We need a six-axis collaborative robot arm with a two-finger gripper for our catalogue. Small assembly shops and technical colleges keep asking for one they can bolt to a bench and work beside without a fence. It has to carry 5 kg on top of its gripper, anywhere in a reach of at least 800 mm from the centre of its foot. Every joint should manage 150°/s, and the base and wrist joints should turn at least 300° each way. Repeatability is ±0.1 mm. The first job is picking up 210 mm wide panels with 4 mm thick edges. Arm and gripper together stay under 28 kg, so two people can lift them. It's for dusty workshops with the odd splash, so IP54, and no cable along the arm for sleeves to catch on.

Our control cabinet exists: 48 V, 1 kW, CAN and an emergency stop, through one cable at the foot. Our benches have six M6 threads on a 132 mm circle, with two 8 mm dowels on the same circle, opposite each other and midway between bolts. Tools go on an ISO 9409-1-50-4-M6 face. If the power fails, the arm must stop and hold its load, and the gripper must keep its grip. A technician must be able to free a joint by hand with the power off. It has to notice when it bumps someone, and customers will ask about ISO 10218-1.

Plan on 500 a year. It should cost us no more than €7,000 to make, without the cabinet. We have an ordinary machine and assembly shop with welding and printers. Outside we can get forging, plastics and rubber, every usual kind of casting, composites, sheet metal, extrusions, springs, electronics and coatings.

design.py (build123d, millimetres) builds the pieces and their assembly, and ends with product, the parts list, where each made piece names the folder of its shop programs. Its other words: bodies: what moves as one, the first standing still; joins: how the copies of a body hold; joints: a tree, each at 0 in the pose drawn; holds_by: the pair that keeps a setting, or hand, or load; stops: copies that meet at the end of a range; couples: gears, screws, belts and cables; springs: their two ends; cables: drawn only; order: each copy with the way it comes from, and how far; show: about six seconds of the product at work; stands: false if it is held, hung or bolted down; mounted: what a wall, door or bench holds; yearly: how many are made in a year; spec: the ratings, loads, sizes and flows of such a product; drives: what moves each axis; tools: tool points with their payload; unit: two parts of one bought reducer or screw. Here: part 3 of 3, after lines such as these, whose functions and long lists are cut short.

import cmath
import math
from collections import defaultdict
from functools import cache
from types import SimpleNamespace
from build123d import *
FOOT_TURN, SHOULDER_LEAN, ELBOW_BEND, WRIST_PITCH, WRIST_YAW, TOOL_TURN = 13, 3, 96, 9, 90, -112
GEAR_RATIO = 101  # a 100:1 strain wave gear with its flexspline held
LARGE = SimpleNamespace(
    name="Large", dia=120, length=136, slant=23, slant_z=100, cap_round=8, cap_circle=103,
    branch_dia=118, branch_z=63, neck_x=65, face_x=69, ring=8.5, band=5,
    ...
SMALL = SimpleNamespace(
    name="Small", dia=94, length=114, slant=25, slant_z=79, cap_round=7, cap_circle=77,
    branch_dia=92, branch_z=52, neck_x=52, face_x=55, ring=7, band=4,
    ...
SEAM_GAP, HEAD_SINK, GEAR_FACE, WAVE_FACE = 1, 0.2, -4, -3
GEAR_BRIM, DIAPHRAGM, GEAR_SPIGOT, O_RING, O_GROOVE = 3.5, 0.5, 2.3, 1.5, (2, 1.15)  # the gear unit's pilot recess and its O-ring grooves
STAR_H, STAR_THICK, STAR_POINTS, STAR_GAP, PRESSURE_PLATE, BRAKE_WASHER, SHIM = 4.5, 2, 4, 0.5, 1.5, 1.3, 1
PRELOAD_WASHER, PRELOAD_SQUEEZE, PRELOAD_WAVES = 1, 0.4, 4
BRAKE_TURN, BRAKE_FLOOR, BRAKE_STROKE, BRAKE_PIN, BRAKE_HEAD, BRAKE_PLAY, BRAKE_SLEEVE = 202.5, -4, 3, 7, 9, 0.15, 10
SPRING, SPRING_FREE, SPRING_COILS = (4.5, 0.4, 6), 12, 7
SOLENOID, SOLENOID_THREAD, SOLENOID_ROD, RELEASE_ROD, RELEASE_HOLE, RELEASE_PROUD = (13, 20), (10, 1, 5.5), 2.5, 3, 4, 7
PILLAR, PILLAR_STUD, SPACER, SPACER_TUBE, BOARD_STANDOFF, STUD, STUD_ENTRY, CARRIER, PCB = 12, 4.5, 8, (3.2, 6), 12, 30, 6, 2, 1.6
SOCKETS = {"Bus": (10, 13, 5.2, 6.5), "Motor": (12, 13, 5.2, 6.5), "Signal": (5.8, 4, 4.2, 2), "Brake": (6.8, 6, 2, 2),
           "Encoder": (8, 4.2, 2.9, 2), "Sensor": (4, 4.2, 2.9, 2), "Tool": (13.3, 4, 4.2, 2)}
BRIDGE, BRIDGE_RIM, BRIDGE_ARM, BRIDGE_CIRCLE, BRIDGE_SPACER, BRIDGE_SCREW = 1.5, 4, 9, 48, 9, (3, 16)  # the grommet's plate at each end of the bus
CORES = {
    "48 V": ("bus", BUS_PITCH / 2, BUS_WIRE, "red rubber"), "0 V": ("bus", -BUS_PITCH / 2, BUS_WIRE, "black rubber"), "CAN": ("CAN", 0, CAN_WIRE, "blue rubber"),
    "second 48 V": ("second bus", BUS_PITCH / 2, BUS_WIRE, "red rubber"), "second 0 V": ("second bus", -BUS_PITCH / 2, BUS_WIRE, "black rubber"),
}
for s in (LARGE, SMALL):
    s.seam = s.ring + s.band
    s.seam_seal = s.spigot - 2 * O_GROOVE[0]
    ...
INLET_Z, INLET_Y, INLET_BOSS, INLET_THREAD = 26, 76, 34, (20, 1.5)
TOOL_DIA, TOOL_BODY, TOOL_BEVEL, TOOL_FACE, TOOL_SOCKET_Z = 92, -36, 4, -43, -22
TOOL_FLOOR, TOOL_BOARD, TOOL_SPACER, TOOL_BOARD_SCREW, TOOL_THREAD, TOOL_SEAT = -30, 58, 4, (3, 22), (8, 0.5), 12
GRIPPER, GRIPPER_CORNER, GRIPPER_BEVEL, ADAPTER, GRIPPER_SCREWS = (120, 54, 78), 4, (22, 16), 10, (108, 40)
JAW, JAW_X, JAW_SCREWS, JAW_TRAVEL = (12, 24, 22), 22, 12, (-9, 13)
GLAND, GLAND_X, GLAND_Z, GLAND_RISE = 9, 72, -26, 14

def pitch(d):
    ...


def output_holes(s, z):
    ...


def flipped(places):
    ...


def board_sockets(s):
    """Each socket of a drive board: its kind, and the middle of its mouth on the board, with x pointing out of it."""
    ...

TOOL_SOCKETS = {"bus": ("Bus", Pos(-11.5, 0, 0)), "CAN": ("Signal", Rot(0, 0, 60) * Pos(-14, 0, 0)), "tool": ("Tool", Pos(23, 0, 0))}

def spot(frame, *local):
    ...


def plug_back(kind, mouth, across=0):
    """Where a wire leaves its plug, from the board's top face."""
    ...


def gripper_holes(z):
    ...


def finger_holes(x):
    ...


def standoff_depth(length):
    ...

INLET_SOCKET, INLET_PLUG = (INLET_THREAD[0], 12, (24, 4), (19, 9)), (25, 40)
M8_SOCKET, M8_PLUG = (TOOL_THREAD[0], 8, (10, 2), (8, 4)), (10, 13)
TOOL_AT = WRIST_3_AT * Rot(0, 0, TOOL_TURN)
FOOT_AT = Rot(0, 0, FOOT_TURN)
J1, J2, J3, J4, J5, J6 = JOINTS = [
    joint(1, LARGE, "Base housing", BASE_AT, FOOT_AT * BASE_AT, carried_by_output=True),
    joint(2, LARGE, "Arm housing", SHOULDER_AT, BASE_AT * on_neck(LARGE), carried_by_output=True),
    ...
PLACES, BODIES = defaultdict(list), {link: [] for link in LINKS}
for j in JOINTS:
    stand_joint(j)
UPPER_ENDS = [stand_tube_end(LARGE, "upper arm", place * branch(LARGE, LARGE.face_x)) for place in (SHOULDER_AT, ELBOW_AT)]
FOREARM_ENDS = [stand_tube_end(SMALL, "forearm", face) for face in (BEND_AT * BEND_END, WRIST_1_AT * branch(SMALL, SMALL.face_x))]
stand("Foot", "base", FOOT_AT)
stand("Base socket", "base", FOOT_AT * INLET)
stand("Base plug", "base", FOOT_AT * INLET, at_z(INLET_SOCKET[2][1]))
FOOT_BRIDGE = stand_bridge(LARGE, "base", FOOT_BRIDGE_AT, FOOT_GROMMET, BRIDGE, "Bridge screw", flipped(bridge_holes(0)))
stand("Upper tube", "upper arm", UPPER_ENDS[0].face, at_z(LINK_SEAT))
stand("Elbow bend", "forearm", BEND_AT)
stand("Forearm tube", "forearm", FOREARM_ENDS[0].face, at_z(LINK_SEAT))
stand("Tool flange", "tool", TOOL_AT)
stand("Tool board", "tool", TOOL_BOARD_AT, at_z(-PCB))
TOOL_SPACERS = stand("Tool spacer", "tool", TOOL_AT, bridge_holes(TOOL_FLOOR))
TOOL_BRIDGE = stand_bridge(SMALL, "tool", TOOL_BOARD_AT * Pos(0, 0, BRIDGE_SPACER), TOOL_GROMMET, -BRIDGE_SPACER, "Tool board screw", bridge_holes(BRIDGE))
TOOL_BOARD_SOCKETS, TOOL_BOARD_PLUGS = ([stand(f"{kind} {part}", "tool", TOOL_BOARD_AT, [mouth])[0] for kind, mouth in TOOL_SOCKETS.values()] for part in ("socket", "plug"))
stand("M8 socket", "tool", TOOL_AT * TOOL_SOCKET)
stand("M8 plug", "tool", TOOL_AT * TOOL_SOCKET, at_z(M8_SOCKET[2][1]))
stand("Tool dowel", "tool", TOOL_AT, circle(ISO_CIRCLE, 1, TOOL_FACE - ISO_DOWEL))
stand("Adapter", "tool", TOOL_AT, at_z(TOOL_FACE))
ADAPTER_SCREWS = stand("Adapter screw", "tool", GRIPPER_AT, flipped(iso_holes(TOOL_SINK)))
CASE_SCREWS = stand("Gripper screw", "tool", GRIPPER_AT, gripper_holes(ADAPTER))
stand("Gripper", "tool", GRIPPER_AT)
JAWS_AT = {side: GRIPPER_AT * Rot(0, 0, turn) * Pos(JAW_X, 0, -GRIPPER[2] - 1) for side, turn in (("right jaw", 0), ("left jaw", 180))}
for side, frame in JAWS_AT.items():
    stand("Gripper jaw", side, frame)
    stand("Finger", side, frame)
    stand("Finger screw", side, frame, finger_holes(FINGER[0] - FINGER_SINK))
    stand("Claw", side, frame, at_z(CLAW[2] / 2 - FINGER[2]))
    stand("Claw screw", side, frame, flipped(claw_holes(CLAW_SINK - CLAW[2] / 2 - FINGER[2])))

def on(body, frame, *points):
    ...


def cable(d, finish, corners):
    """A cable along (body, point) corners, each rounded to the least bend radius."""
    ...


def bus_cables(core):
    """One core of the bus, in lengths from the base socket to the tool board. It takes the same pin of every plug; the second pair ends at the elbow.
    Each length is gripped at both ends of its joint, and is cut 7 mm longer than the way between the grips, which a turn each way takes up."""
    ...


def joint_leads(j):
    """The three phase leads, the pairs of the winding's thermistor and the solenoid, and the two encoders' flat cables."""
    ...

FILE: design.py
def outer_leads():
    """Tool board to M8 socket, M8 plug to gripper, and the base cable down to the table."""
    x, y, z = plug_back(*TOOL_SOCKETS["tool"])
    z, inner_end = z + TOOL_FLOOR + TOOL_SPACER + PCB, TOOL_DIA / 2 - 1 - M8_SOCKET[1]
    plug_end, gland = TOOL_DIA / 2 - 1 + M8_SOCKET[2][1] + M8_PLUG[1], TOOL_FACE - ADAPTER + GLAND_Z + GLAND_RISE
    tail = INLET_Y + INLET_SOCKET[2][1] + INLET_PLUG[1]
    return [
        cable(2, "grey rubber", on("tool", TOOL_AT, (x, y, z), (x + 2.5, y, z), (inner_end - 2.5, y, TOOL_SOCKET_Z), (inner_end, y, TOOL_SOCKET_Z))),
        cable(3.5, "black rubber", on("tool", TOOL_AT, (plug_end, 0, TOOL_SOCKET_Z), (GLAND_X, 0, TOOL_SOCKET_Z), (GLAND_X, 0, gland))),
        cable(9, "black rubber", on("base", FOOT_AT, (0, tail, INLET_Z), (0, tail + 30, INLET_Z), (68, tail + 30, 32), (72, 40, 50), (90, -95, 55), (84, -125, 5))),
    ]


# ================================================================ how it goes together
def way(frame, *local):
    return list(spot(frame, *local) - frame.position)


def put(names, frame=None, local=(0, 0, 1), travel=150):
    return {"put": names, "from": way(frame, *local), "travel": travel} if frame else {"put": names}


def aside(name, steps, frame, local=(0, 0, 1), travel=150):
    """A group that is built on the bench and then put in as one."""
    return [{"group": name, "steps": steps}, put([f"@{name}"], frame, local, travel)]


def place_of(copy):
    piece, _, number = copy.rpartition("-")
    return PLACES[piece][int(number) - 1]


def along_own_axis(names, travel=30):
    return [put([name], place_of(name), travel=travel) for name in names]


def from_the_side(screws, frame):
    """Screws that come in square to the frame's axis, and then go down their own."""
    outward = lambda name: (frame.inverse() * place_of(name)).position
    return [{"put": [name], "path": [way(frame, 0, 0, 20), way(frame, outward(name).X, outward(name).Y, 0)]} for name in screws]


def joint_steps(j):
    """Builds one joint on the bench: the motor, the gear from the seam end, the stack from the cap end. Both code rings are set and locked once the readers are clamped."""
    has, below = j.has, (0, 0, -1)
    first = lambda what: put(has[what])
    top = lambda *what: put([name for w in what for name in has[w]], j.place)
    seam = lambda *what: put([name for w in what for name in has[w]], j.place, below)
    motor = [first("motor case"), top("front bearing outer", "front bearing inner"), top("stator"),
             *aside(f"{j.name} rotor", [first("motor shaft"), top("rotor"), top("rear bearing outer", "rear bearing inner")], j.place),
             top("preload washer"), *aside(f"{j.name} rear plate", [first("rear plate"), top("sleeve")], j.place), top("plate screw"), seam("shaft seal")]
    gear = [put(has["flexspline"] + has["circular spline"] + has["wave generator"]), top("case O-ring"), seam("output O-ring")]
    board = [first("drive board"), top(*(f"{use} socket" for use in board_sockets(j.s)))]
    heat_path = [top("heat post"), top("heat plate"), top("heat screw"), {"put": has["gap filler"], "in_place": "poured"}] if j.s is LARGE else []
    return [
        first("housing"), *aside(f"{j.name} motor", motor, j.place, below), *aside(f"{j.name} gear", gear, j.place, below), seam("gear screw"), seam("wave screw"), seam("tube seal"),
        *aside(f"{j.name} output", [first("output flange"), top("wire tube")], j.place, below), seam("output screw"), seam("seam O-ring"), put(has["cable bush"][:1], j.place, below),
        top("spring"), top("brake pin"), top("friction ring"), top("brake star"), top("pressure plate"), top("brake washer"), top("shim"), top("circlip"),
        *aside(f"{j.name} motor encoder", [first("motor hub"), top("motor code ring")], j.place),
        top("pillar"), top("stud"), *aside(f"{j.name} carrier", [first("carrier"), top("wire comb")], j.place), top("solenoid", "plunger"), top("spacer"), top("reader"),
        *aside(f"{j.name} spider", [first("spider"), top("tube bearing outer", "tube bearing inner")], j.place), top("output reader"), top("standoff"),
        *along_own_axis(has["motor set screw"]), *aside(f"{j.name} output encoder", [first("output hub"), seam("output code ring")], j.place), *along_own_axis(has["output set screw"]),
        put(has["cable bush"][1:], j.place), *heat_path, *aside(f"{j.name} board", board, j.place), top("board screw"), top("cap pillar"),
    ]


def plug_in(name, board):
    kind = name.split()[0]
    return {"put": [name], "path": [way(place_of(name), SOCKETS[kind][1] / 2 + 0.3, 0, 0), way(board, 0, 0, 60)]}


def close_seam(j):
    return [*along_own_axis(j.has["seam screw"]), {"put": j.has["seam ring"], "in_place": "opened"}, {"put": j.has["seam band"], "in_place": "opened"}]


def close_cap(j):
    plugs = [plug_in(j.has[f"{use} plug"][0], j.place) for use in j.plugged]
    return [*plugs, put(j.has["grommet"], j.place), put(j.has["gasket"], j.place), *aside(f"{j.name} cap", [put(j.has["cap"]), put(j.has["release button"], j.place)], j.place), put(j.has["cap washer"], j.place), put(j.has["cap screw"], j.place)]


def welded_tube(name, ends):
    steps = [put(ends[0].flange), put([f"{name}-1"], ends[0].face), put(ends[1].flange, ends[0].face)]
    return [put(ends[0].pin, ends[0].face), *aside(name, steps, ends[0].face), *from_the_side(ends[0].screws, ends[0].face)]


def bridge_steps(name, bridge, frame, local):
    return [put(bridge.spacers, frame, local), *aside(name, [put(bridge.plate), put(bridge.grommet, frame, (0, 0, -1))], frame, local), put(bridge.screws, frame, local)]


def arm_steps():
    below, pin = (0, 0, -1), lambda j: put(j.has["locating pin"], j.output)
    tool = [put(["Tool flange-1"]), pin(J6), put(TOOL_SPACERS, TOOL_AT), *along_own_axis(["M8 socket-1"]),
            *aside("tool board", [put(["Tool board-1"]), put(TOOL_BOARD_SOCKETS, TOOL_AT)], TOOL_AT),
            *(plug_in(name, TOOL_AT) for name in TOOL_BOARD_PLUGS), *bridge_steps("tool bridge", TOOL_BRIDGE, TOOL_AT, (0, 0, 1))]
    fingers = []
    for k, frame in enumerate(JAWS_AT.values(), 1):
        fingers += [put([f"Finger-{k}"], frame, (1, 0, 0)), put([f"Finger screw-{2 * k - 1}", f"Finger screw-{2 * k}"], frame, (1, 0, 0), 30),
                    put([f"Claw-{k}"], frame, below, 30), put([f"Claw screw-{k}"], frame, below, 30)]
    return [
        put(["Foot-1"]), *along_own_axis(["Base socket-1", "Base plug-1"]), pin(J1),
        *aside("J1", [*joint_steps(J1), *bridge_steps("foot bridge", FOOT_BRIDGE, J1.place, below)], J1.place), *close_seam(J1),
        pin(J2), *aside("J2", joint_steps(J2), J2.place), *close_seam(J2), *welded_tube("Upper tube", UPPER_ENDS),
        *aside("J3", [*joint_steps(J3), put(UPPER_ENDS[1].pin, UPPER_ENDS[1].face)], UPPER_ENDS[1].face, below), *from_the_side(UPPER_ENDS[1].screws, UPPER_ENDS[1].face),
        *aside("elbow", [put(["Elbow bend-1"]), pin(J3)], J3.place, below), *close_seam(J3), *welded_tube("Forearm tube", FOREARM_ENDS),
        *aside("J4", [*joint_steps(J4), put(FOREARM_ENDS[1].pin, FOREARM_ENDS[1].face)], FOREARM_ENDS[1].face, below), *from_the_side(FOREARM_ENDS[1].screws, FOREARM_ENDS[1].face),
        *aside("J5", [*joint_steps(J5), pin(J4)], J4.place, below), *close_seam(J4), *aside("J6", [*joint_steps(J6), pin(J5)], J5.place, below), *close_seam(J5),
        *aside("tool flange", tool, J6.place, below, 60), *close_seam(J6), *[step for j in JOINTS for step in close_cap(j)],
        put(["Tool dowel-1"], TOOL_AT, below, 30), put(["Adapter-1"], TOOL_AT, below, 30), put(ADAPTER_SCREWS, TOOL_AT, below, 30),
        put(["Gripper-1", "Gripper jaw-1", "Gripper jaw-2"], TOOL_AT, below, 30), *from_the_side(CASE_SCREWS, TOOL_AT), *fingers, *along_own_axis(["M8 plug-1"]),
    ]


def joint_joins(j, neck):
    pairs = {
        "glue": [("stator", "motor case"), ("rotor", "motor shaft"), ("friction ring", "motor shaft"), ("rear bearing outer", "rear plate"),
                 ("tube bearing outer", "spider"), ("wire comb", "carrier"), ("gasket", "housing"), ("release button", "cap"),
                 ("wire tube", "output flange"), ("motor code ring", "motor hub"), ("output code ring", "output hub"), *[("gap filler", "heat plate")] * (j.s is LARGE)],
        "press": [("front bearing outer", "motor case"), ("front bearing inner", "motor shaft"), ("rear bearing inner", "motor shaft"), ("shaft seal", "motor case"),
                  ("tube seal", "wave generator"), ("sleeve", "rear plate"), ("grommet", "drive board"),
                  # Bus, motor, encoder and sensor plugs hold by friction; the signal, brake and tool plugs latch
                  *((f"{use} plug", f"{use} socket") for use in j.plugged)],
        "snap": [("circlip", "motor shaft")],
        "solder": [(f"{use} socket", "drive board") for use in board_sockets(j.s)],
    }
    return [[j.has[a][0], j.has[b][0], how] for how, some in pairs.items() for a, b in some] + [
        *([bush, *j.has[mouth], "glue"] for bush, mouth in zip(j.has["cable bush"], ("output flange", "wire tube"))),
        [j.has["locating pin"][0], neck, "press"], [j.has["seam band"][0], neck, "press"], [j.has["seam ring"][0], neck, "clamp"]]


def all_joins():
    """All screws but the caps' go in with medium threadlocker, the seam screws' heads and the tubes' flanges on sealant, and the heat posts on thermal paste."""
    necks = ["Foot-1", *J1.has["housing"], "Elbow bend-1", *J5.has["housing"], *J6.has["housing"], "Tool flange-1"]
    faces = [*J2.has["housing"], *J3.has["housing"], "Elbow bend-1", *J4.has["housing"]]
    joins = [join for j, neck in zip(JOINTS, necks) for join in joint_joins(j, neck)]
    joins += [[end.pin[0], face, "press"] for end, face in zip(UPPER_ENDS + FOREARM_ENDS, faces)]
    joins += [[end.flange[0], tube, "weld"] for tube, ends in (("Upper tube-1", UPPER_ENDS), ("Forearm tube-1", FOREARM_ENDS)) for end in ends]  # TIG butt welds, in a jig, dressed flush and dye tested; the faces are milled afterwards
    joins += [join for fixed, loose in zip(TOOL_BOARD_SOCKETS, TOOL_BOARD_PLUGS) for join in ([fixed, "Tool board-1", "solder"], [loose, fixed, "press"])]
    joins += [[*bridge.grommet, *bridge.plate, "press"] for bridge in (FOOT_BRIDGE, TOOL_BRIDGE)]
    # The two round plugs are held by their coupling nuts
    return joins + [["Base plug-1", "Base socket-1", "press"], ["M8 plug-1", "M8 socket-1", "press"], ["Tool dowel-1", "Tool flange-1", "press"]]


# ================================================================ the list of pieces
YELLOW, BLACK, GREY = "#f5b905 paint", "#141416 paint", "#9da1a0 paint"
WROUGHT, SHAFT_STEEL, CAST = "aluminium 6061-T6", "alloy steel 42CrMo4", "aluminium A356"  # the foundry treats the castings to T6, which no step lists
# The front bearings have C3 clearance, as both of their rings are pressed.
RATINGS = {  # motor: watts, rated and peak N m, grams of stator and rotor; gear: its average, repeated peak and momentary limits in N m, grams of its three parts; joint: rated and peak N m
    "Large": SimpleNamespace(watts=560, motor=(1.8, 4), motor_grams=(520, 150), series="high-torque", gear=(140, 204, 369), gear_grams=(660, 490, 200), joint=(140, 200), bearings=("6807-2RS C3", "6806-2RS", "6704-2RS")),
    "Small": SimpleNamespace(watts=140, motor=(0.45, 1.1), motor_grams=(140, 35), series="standard", gear=(39, 54, 108), gear_grams=(290, 210, 80), joint=(34, 54), bearings=("6805-2RS C3", "6704-2RS", "6702-2RS")),
}


def made(name, material, finish, **more):
    return {name: {"folder": name.lower().replace(" ", "_"), "material": material, "finish": finish, **more}}


def bought(name, sold_as, finish=None, material=None, grams=None, **more):
    words = {"finish": finish, "material": material, "grams": grams}
    return {name: {"bought": sold_as, **{word: value for word, value in words.items() if value}, **more}}


def bought_thread(place, d, depth, male=False, fine=None):
    return {"male": male, "d": d, "pitch": fine or pitch(d), "from": list(place.position), "to": list(spot(place, 0, 0, -depth))}


def standoff_piece(name, length, stud, shape="hexagon", metal=("brass", "brass C360")):
    threads = [bought_thread(Pos(), 3, stud, male=True), bought_thread(Pos(0, 0, length), 3, standoff_depth(length))]
    return bought(name, f"{shape} standoff M3 x {length}, male-female, stud {stud} long", *metal, threads=threads)


def sized_pieces(s):
    n, r = s.name, RATINGS[s.name]
    gear = f"strain wave gear unit, {r.series} hat type size {s.gear_size}, 100:1, {r.gear[0]} N m average, {r.gear[1]} peak, {r.gear[2]} momentary, with crossed-roller output bearing"
    motor = f"frameless torque motor {s.stator_dia} x {s.stack[1] - s.stack[0]}, 48 V {r.watts} W, {r.motor[0]} N m rated, {r.motor[1]} N m peak, 3000 rpm, with 10 k thermistor"
    screw = lambda standard, size: f"{standard} M{size[0]}x{size[1]}"
    sizes = lambda size: " x ".join(map(str, size))
    rows = [
        made(f"{n} cap", "PC-ABS", "#141416 plastic"), made(f"{n} release button", "rubber NBR", "white rubber"), made(f"{n} gasket", "foam", "black foam"), made(f"{n} seam band", "rubber NBR", "black rubber"),
        made(f"{n} seam ring", "stainless spring steel 301", "stainless steel", flexible=True), made(f"{n} tube flange", WROUGHT, BLACK),
        *(made(f"{n} {what}", WROUGHT, "aluminium") for what in ("output flange", "motor case", "rear plate", "motor hub", "output hub")),
        *(made(f"{n} {what}", SHAFT_STEEL, "steel") for what in ("motor shaft", "wire tube")), *(made(f"{n} {what}", "rubber NBR", "black rubber") for what in ("grommet", "wire comb")),
        *(made(f"{n} {what}", "phosphor bronze", "bronze") for what in ("friction ring", "pressure plate")), made(f"{n} brake star", "spring steel", "blackened steel"),
        *(made(f"{n} {what}", "aluminium 5052-H32", "aluminium") for what in ("carrier", "spider", "wire bridge")), made(f"{n} drive board", "FR4", "green plastic"),
        bought(f"{n} flexspline", gear, "steel", "steel", r.gear_grams[0]), bought(f"{n} wave generator", gear, "steel", "steel", r.gear_grams[2]),
        bought(f"{n} circular spline", gear, "blackened steel", "steel", r.gear_grams[1], threads=[bought_thread(p, s.output_screw[0], 10) for p in flipped(output_holes(s, GEAR_FACE))]),
        bought(f"{n} stator", motor, "copper", "steel", r.motor_grams[0]), bought(f"{n} rotor", motor, "steel", "steel", r.motor_grams[1]),
        *(bought(f"{n} {end} bearing {ring}", f"ball bearing {number}, {sizes(size)}", "steel", "bearing steel 100Cr6")
          for end, number, size in zip(("front", "rear", "tube"), r.bearings, (s.front, s.rear, s.tube_bearing)) for ring in ("outer", "inner")),
        *(bought(f"{n} {what} seal", f"radial lip seal {sizes(size)} NBR", "black rubber", "rubber NBR") for what, size in (("shaft", s.shaft_seal), ("tube", s.tube_seal))),
        bought(f"{n} preload washer", f"wave spring washer for a {s.rear[1]} mm bearing seat, strip {s.preload_strip}, {PRELOAD_WAVES} waves", "steel", "spring steel", flexible=True),
        bought(f"{n} brake washer", f"wave spring washer for a {s.rear[0]} mm shaft, {sizes(s.brake_washer)}, {s.brake_waves} waves", "steel", "spring steel", flexible=True),
        bought(f"{n} shim", f"shim ring DIN 988 {sizes((s.rear[0], s.shim, SHIM))}", "steel", "steel"),
        bought(f"{n} circlip", f"circlip DIN 471 {s.rear[0]} x {s.circlip[2]}", "blackened steel", "spring steel", flexible=True),
        *(bought(f"{n} {what} code ring", f"magnetic code ring {sizes(s.code_ring)}, {bits} bit, for the {what} encoder", "dark grey plastic", "steel") for what, bits in (("motor", 17), ("output", 20))),
        *(bought(f"{n} {what}", f"absolute encoder reader for a {s.code_ring[1]} mm ring, chip {side}, 3.3 V, SPI, with flat cable", "blue plastic", "FR4")
          for what, side in (("reader", "underneath"), ("output reader", "on top"))),
        bought(f"{n} cable bush", f"nylon cable bush for a {s.wire_tube[1]} mm hole", "white plastic", "PA6"),
        *(bought(f"{n} {what} O-ring", f"O-ring {hole} x {O_RING} NBR", "black rubber", "rubber NBR") for what, hole in zip(("output", "case", "seam"), (*s.gear_seals, s.seam_seal))),
        standoff_piece(f"{n} cap pillar", s.cap_pillar, PILLAR_STUD, "round", ("aluminium", WROUGHT)),
        bought(f"{n} gear screw", screw("ISO4762", s.gear_screw)), bought(f"{n} output screw", screw("ISO4762", s.output_screw)), bought(f"{n} wave screw", screw("ISO4762", s.wave_screw)),
        bought(f"{n} seam screw", screw("ISO10642", s.seam_screw)), bought(f"{n} flange screw", screw("ISO4762", s.link_screw), "blackened steel"),
    ]
    return {name: words for row in rows for name, words in row.items()}


def common_pieces():
    gripper = "servo gripper, parallel, rack and pinion, with power-off brake, 24 V 1 A, RS-485, 100 N a jaw, 44 mm stroke"
    coil = "tubular push solenoid with through rod, 36 ohm, 2 W held at 8.5 V, pulsed at 48 V, 3 mm stroke, with anti-residual shim"
    connectors = {"Bus": ("XT30 2-pole, 15 A", "yellow"), "Motor": ("MR30 3-pole, 15 A", "yellow"), "Signal": ("JST GH 2-pole, 1 A", "white"), "Brake": ("Molex Pico-Lock 2-pole, 3.5 A", "black"),
                  "Encoder": ("JST SH 6-pole, 1 A", "white"), "Sensor": ("JST SH 2-pole, 1 A", "white"), "Tool": ("JST GH 8-pole, 1 A", "white")}
    rows = [
        made("Foot", CAST, GREY), *(made(name, CAST, YELLOW) for name in ("Base housing", "Arm housing", "Forearm housing", "Wrist housing", "Elbow bend")),
        made("Upper tube", WROUGHT, BLACK), made("Forearm tube", WROUGHT, BLACK), made("Tool flange", WROUGHT, "#a4a7a6 paint"), made("Tool board", "FR4", "green plastic"),
        made("Adapter", WROUGHT, BLACK), made("Finger", WROUGHT, BLACK), made("Claw", WROUGHT, "aluminium"),
        made("Brake pin", "alloy steel 42CrMo4", "blackened steel"), made("Brake sleeve", "phosphor bronze", "bronze"), made("Brake spring", "spring steel", "steel"),
        made("Heat post", WROUGHT, "aluminium"), made("Heat plate", "aluminium 5052-H32", "aluminium"), bought("Heat screw", "ISO10642 M4x45"),
        bought("Gap filler", "thermal gap filler, two-part silicone, insulating, 3.5 W/mK", "light blue rubber", "silicone", 6),
        bought("Solenoid", coil, "zinc steel", "steel", 17, threads=[bought_thread(Pos(), SOLENOID_THREAD[0], SOLENOID_THREAD[2], True, SOLENOID_THREAD[1])]),
        bought("Solenoid plunger", coil, "steel", "steel", 4), standoff_piece("Pillar", PILLAR, PILLAR_STUD), bought("Stud", f"ROD M3x{STUD}"),
        bought("Board standoff", f"hexagon standoff M3 x {BOARD_STANDOFF}, female-female, tapped through", "brass", "brass C360", threads=[bought_thread(Pos(0, 0, BOARD_STANDOFF), 3, BOARD_STANDOFF)]),
        *(bought(name, f"plain spacer {SPACER_TUBE[0]} x {SPACER_TUBE[1]} x {length}", "brass", "brass C360")
          for name, length in (("Spacer", SPACER), ("Bridge spacer", BRIDGE_SPACER), ("Tool spacer", TOOL_SPACER))),
        bought("Cap seal washer", "nylon sealing washer 3 x 6 x 0.5", "black plastic", "PA6"), bought("Bridge screw", "ISO7380 M3x16"), bought("Tool board screw", "ISO7380 M3x22"),
        bought("Plate screw", "ISO4762 M3x10"), bought("Board screw", "ISO7380 M3x6"), bought("Cap screw", "ISO7380 M3x8", "stainless steel"), bought("Set screw", "ISO4026 M3x4"),
        bought("Locating pin", "ISO2338 3x8"), bought("Tool dowel", "ISO2338 6x12"), bought("Adapter screw", "ISO4762 M6x10"), bought("Gripper screw", "ISO4762 M4x16", "zinc steel"),
        bought("Finger screw", "ISO4762 M4x16", "blackened steel"), bought("Claw screw", "ISO4762 M5x16"),
        *(bought(f"{kind} {part}", f"keyed {part} {name}", f"{colour} plastic", "PA6") for kind, (name, colour) in connectors.items() for part in ("socket", "plug")),
        bought("Base socket", "keyed circular socket M20, 5-pole, 48 V 25 A", "nickel", "zinc", 35, threads=[bought_thread(Pos(), INLET_THREAD[0], INLET_SOCKET[1], True, INLET_THREAD[1])]),
        bought("Base plug", "keyed circular plug, 5-pole, 48 V 25 A", "nickel", "zinc", 50),
        bought("M8 socket", "keyed M8 socket, 8-pole, 24 V 1.5 A", "nickel", "brass C360", 6, threads=[bought_thread(Pos(), TOOL_THREAD[0], M8_SOCKET[1], True, TOOL_THREAD[1])]),
        bought("M8 plug", "keyed M8 plug, 8-pole, 24 V 1.5 A", "nickel", "brass C360", 6),
        bought("Gripper", gripper, BLACK, "aluminium", 800, threads=[bought_thread(p, 4, 10) for p in gripper_holes(0)]),
        bought("Gripper jaw", gripper, "blackened steel", "steel", 50, threads=[bought_thread(p, 4, 10) for p in finger_holes(0)]),
    ]
    return {name: words for row in rows for name, words in row.items()}


def axis_of(frame, *local):
    return {"at": list(frame.position), "axis": way(frame, *(local or (0, 0, 1)))}


ELBOW_LIMIT, FULL_TURN = 160, 360  # the controller's limits; it also keeps the tool off the arm and the table
# The encoders give the angle within one turn. Each drive stores the turn as its brake sets, and the arm won't start if the angle has moved since.
RANGES = {j.name: [-FULL_TURN, FULL_TURN] for j in JOINTS} | {"J3": [-ELBOW_LIMIT - ELBOW_BEND, ELBOW_LIMIT - ELBOW_BEND]}

product = {
    "name": "Six-axis collaborative robot arm, 5 kg",
    "yearly": 500,
    "pieces": common_pieces() | sized_pieces(LARGE) | sized_pieces(SMALL),
    "bodies": BODIES,
    "joins": all_joins(),
    "joints": [
        *({"name": j.name, "type": "hinge", "on": j.inner, "moves": j.outer, **axis_of(j.place), "range": RANGES[j.name]} for j in JOINTS),
        *({"name": j.rotor, "type": "hinge", "on": j.case, "moves": j.rotor, **axis_of(j.place)} for j in JOINTS),
        *({"name": j.star, "type": "hinge", "on": j.rotor, "moves": j.star, **axis_of(j.place), "holds_by": j.has["pressure plate"] + j.has["brake star"]} for j in JOINTS),
        *({"name": j.pin, "type": "slide", "on": j.case, "moves": j.pin, **axis_of(place_of(j.has["brake pin"][0])), "range": [0, BRAKE_STROKE],
           "holds_by": j.has["solenoid"] + j.has["plunger"]} for j in JOINTS),
        *({"name": side, "type": "slide", "on": "tool", "moves": side, **axis_of(frame, 1, 0, 0), "range": list(JAW_TRAVEL)} for side, frame in JAWS_AT.items()),
    ],
    "stops": [stop for j in JOINTS for stop in ({"joint": j.pin, "at": 0, "between": j.has["plunger"] + j.has["solenoid"]},
                                                {"joint": j.pin, "at": BRAKE_STROKE, "between": j.has["brake pin"] + j.has["solenoid"]})],
    "springs": [{"copy": j.has["spring"][0], "from": [j.case, list(place_of(j.has["spring"][0]).position)],
                 "to": [j.pin, list(spot(place_of(j.has["spring"][0]), 0, 0, SPRING[2]))]} for j in JOINTS],
    "couples": [*({"follows": j.rotor, "drive": j.name, "ratio": j.sense * GEAR_RATIO, "between": j.has["wave generator"] + j.has["flexspline" if j.case == j.outer else "circular spline"], "unit": True} for j in JOINTS),
                {"follows": "left jaw", "drive": "right jaw", "ratio": 1, "between": ["Gripper jaw-2", "Gripper jaw-1"], "unit": True}],
    # Rated: the motor's torque x 101 x 0.77, within the gear's average limit; peak: the drive's current limit, within its repeated peak.
    "drives": [*({"joint": j.name, "by": j.has["stator"] + j.has["rotor"], "rated": RATINGS[j.s.name].joint[0], "peak": RATINGS[j.s.name].joint[1], "speed": 178, "brake": True} for j in JOINTS),
               {"joint": "right jaw", "by": ["Gripper-1", "Gripper jaw-1"], "rated": 100, "peak": 120, "speed": 50, "brake": True}],
    "tools": [{"on": "Tool flange-1", "at": list(spot(TOOL_AT, 0, 0, TOOL_FACE)), "payload_kg": 5}],
    # Rails: 48 V from the cabinet through the base socket, and on from board to board by the red and black bus wires, all 1.5 mm2 in FEP.
    #   The controller shares out 1 kW (21 A) among the axes, and the supply cuts off at 25 A. As far as the elbow, two pairs and two XT30s carry it (30 A);
    #   beyond it one (15 A) carries the wrists' and the tool's 10 A rated, 14 A peak.
    #   Each drive board makes 12 V 0.3 A (gate drivers) and 3.3 V 0.15 A (controller, CAN, current sensors, encoders), and its monitor's own 3.3 V 10 mA.
    #   Behind its 1 A fuse, the tool board makes 24 V 1 A for the M8 socket and the gripper, and 3.3 V for its own controller.
    # Motors: the bridge of the joint's own board, by three phase leads and the MR30 plug (large 12 A rated, 17 A peak; small 3 A, 4.6 A).
    # Heat: a thermistor in the winding, by the thin blue pair, and one at the bridge; the drive cuts its current back if they overheat. The large bridges lie on their heat plates.
    # Brakes: 48 V behind a 1 A fuse, on a plug of their own kind, by the thin red pair, through two low-side switches in series, each with its own 12 V gate driver: one is the controller's, one the monitor's.
    # Encoders: by the grey flat cables, the motor's to the controller and the output's to the monitor, each on an SPI bus of its own.
    # Safety: each drive's monitor is a second processor with its own regulator and crystal. It checks angle, speed and currents against the limits and against the controller,
    #   and answers the cabinet by its own CAN messages. On a mismatch, a lost heartbeat or a bus under 40 V it cuts the gate drivers' supply and the brake's coil;
    #   the controller does the same by the drivers' shutdown pin and the other switch. So neither one fault nor a falling arm's own current keeps a brake off.
    # Commands: the blue twisted CAN pair, from the base socket to every board; it ends on the tool board.
    # Tool: the M8 socket has 24 V, 0 V, RS-485, two inputs and two outputs, by the grey lead; the black lead takes them to the gripper.
    # Stop: at the button the drives ramp down, and the cabinet ends its heartbeat and opens two contactors in the 48 V; the springs then set all six brakes, and the gripper's own keeps its jaws shut.
    # The cabinet holds the supply's fuse, and the braking resistor on the arm's side of the contactors. Earth is the base socket's fifth pole, bonded to its shell.
    "cables": [*(c for core in CORES for c in bus_cables(core)), *(c for j in JOINTS for c in joint_leads(j)), *outer_leads()],
    "order": arm_steps(),
    "show": [
        {"move": {"J2": 22, "J3": 8, "J4": 30, "right jaw": JAW_TRAVEL[1]}, "seconds": 1.2},
        {"move": {"right jaw": JAW_TRAVEL[0]}, "seconds": 0.5},
        {"move": {"J1": 50, "J2": -10, "J3": -25, "J4": -35, "J5": 50, "J6": -90}, "seconds": 1.3},
        {"move": {"J1": 100, "J2": 30, "J3": -8, "J4": 22, "J5": 0, "J6": 90}, "seconds": 1.3},
        {"move": {"right jaw": JAW_TRAVEL[1]}, "seconds": 0.5},
        {"move": {"J1": 0, "J2": 0, "J3": 0, "J4": 0, "J6": 0, "right jaw": 0}, "seconds": 1.5},
    ],
    "stands": False,
    "mounted": ["Foot-1"],
    # IP54 holds once the foot's open sole is bolted onto a flat plate
    "spec": {"grams": 21200, "volts": 48, "watts": 1000, "ip": 54, "mates": [["Tool flange-1", "PCD 50"], ["Foot-1", "PCD 132"]]},  # mass: an estimate, 20 kg and the gripper's 1.2
}
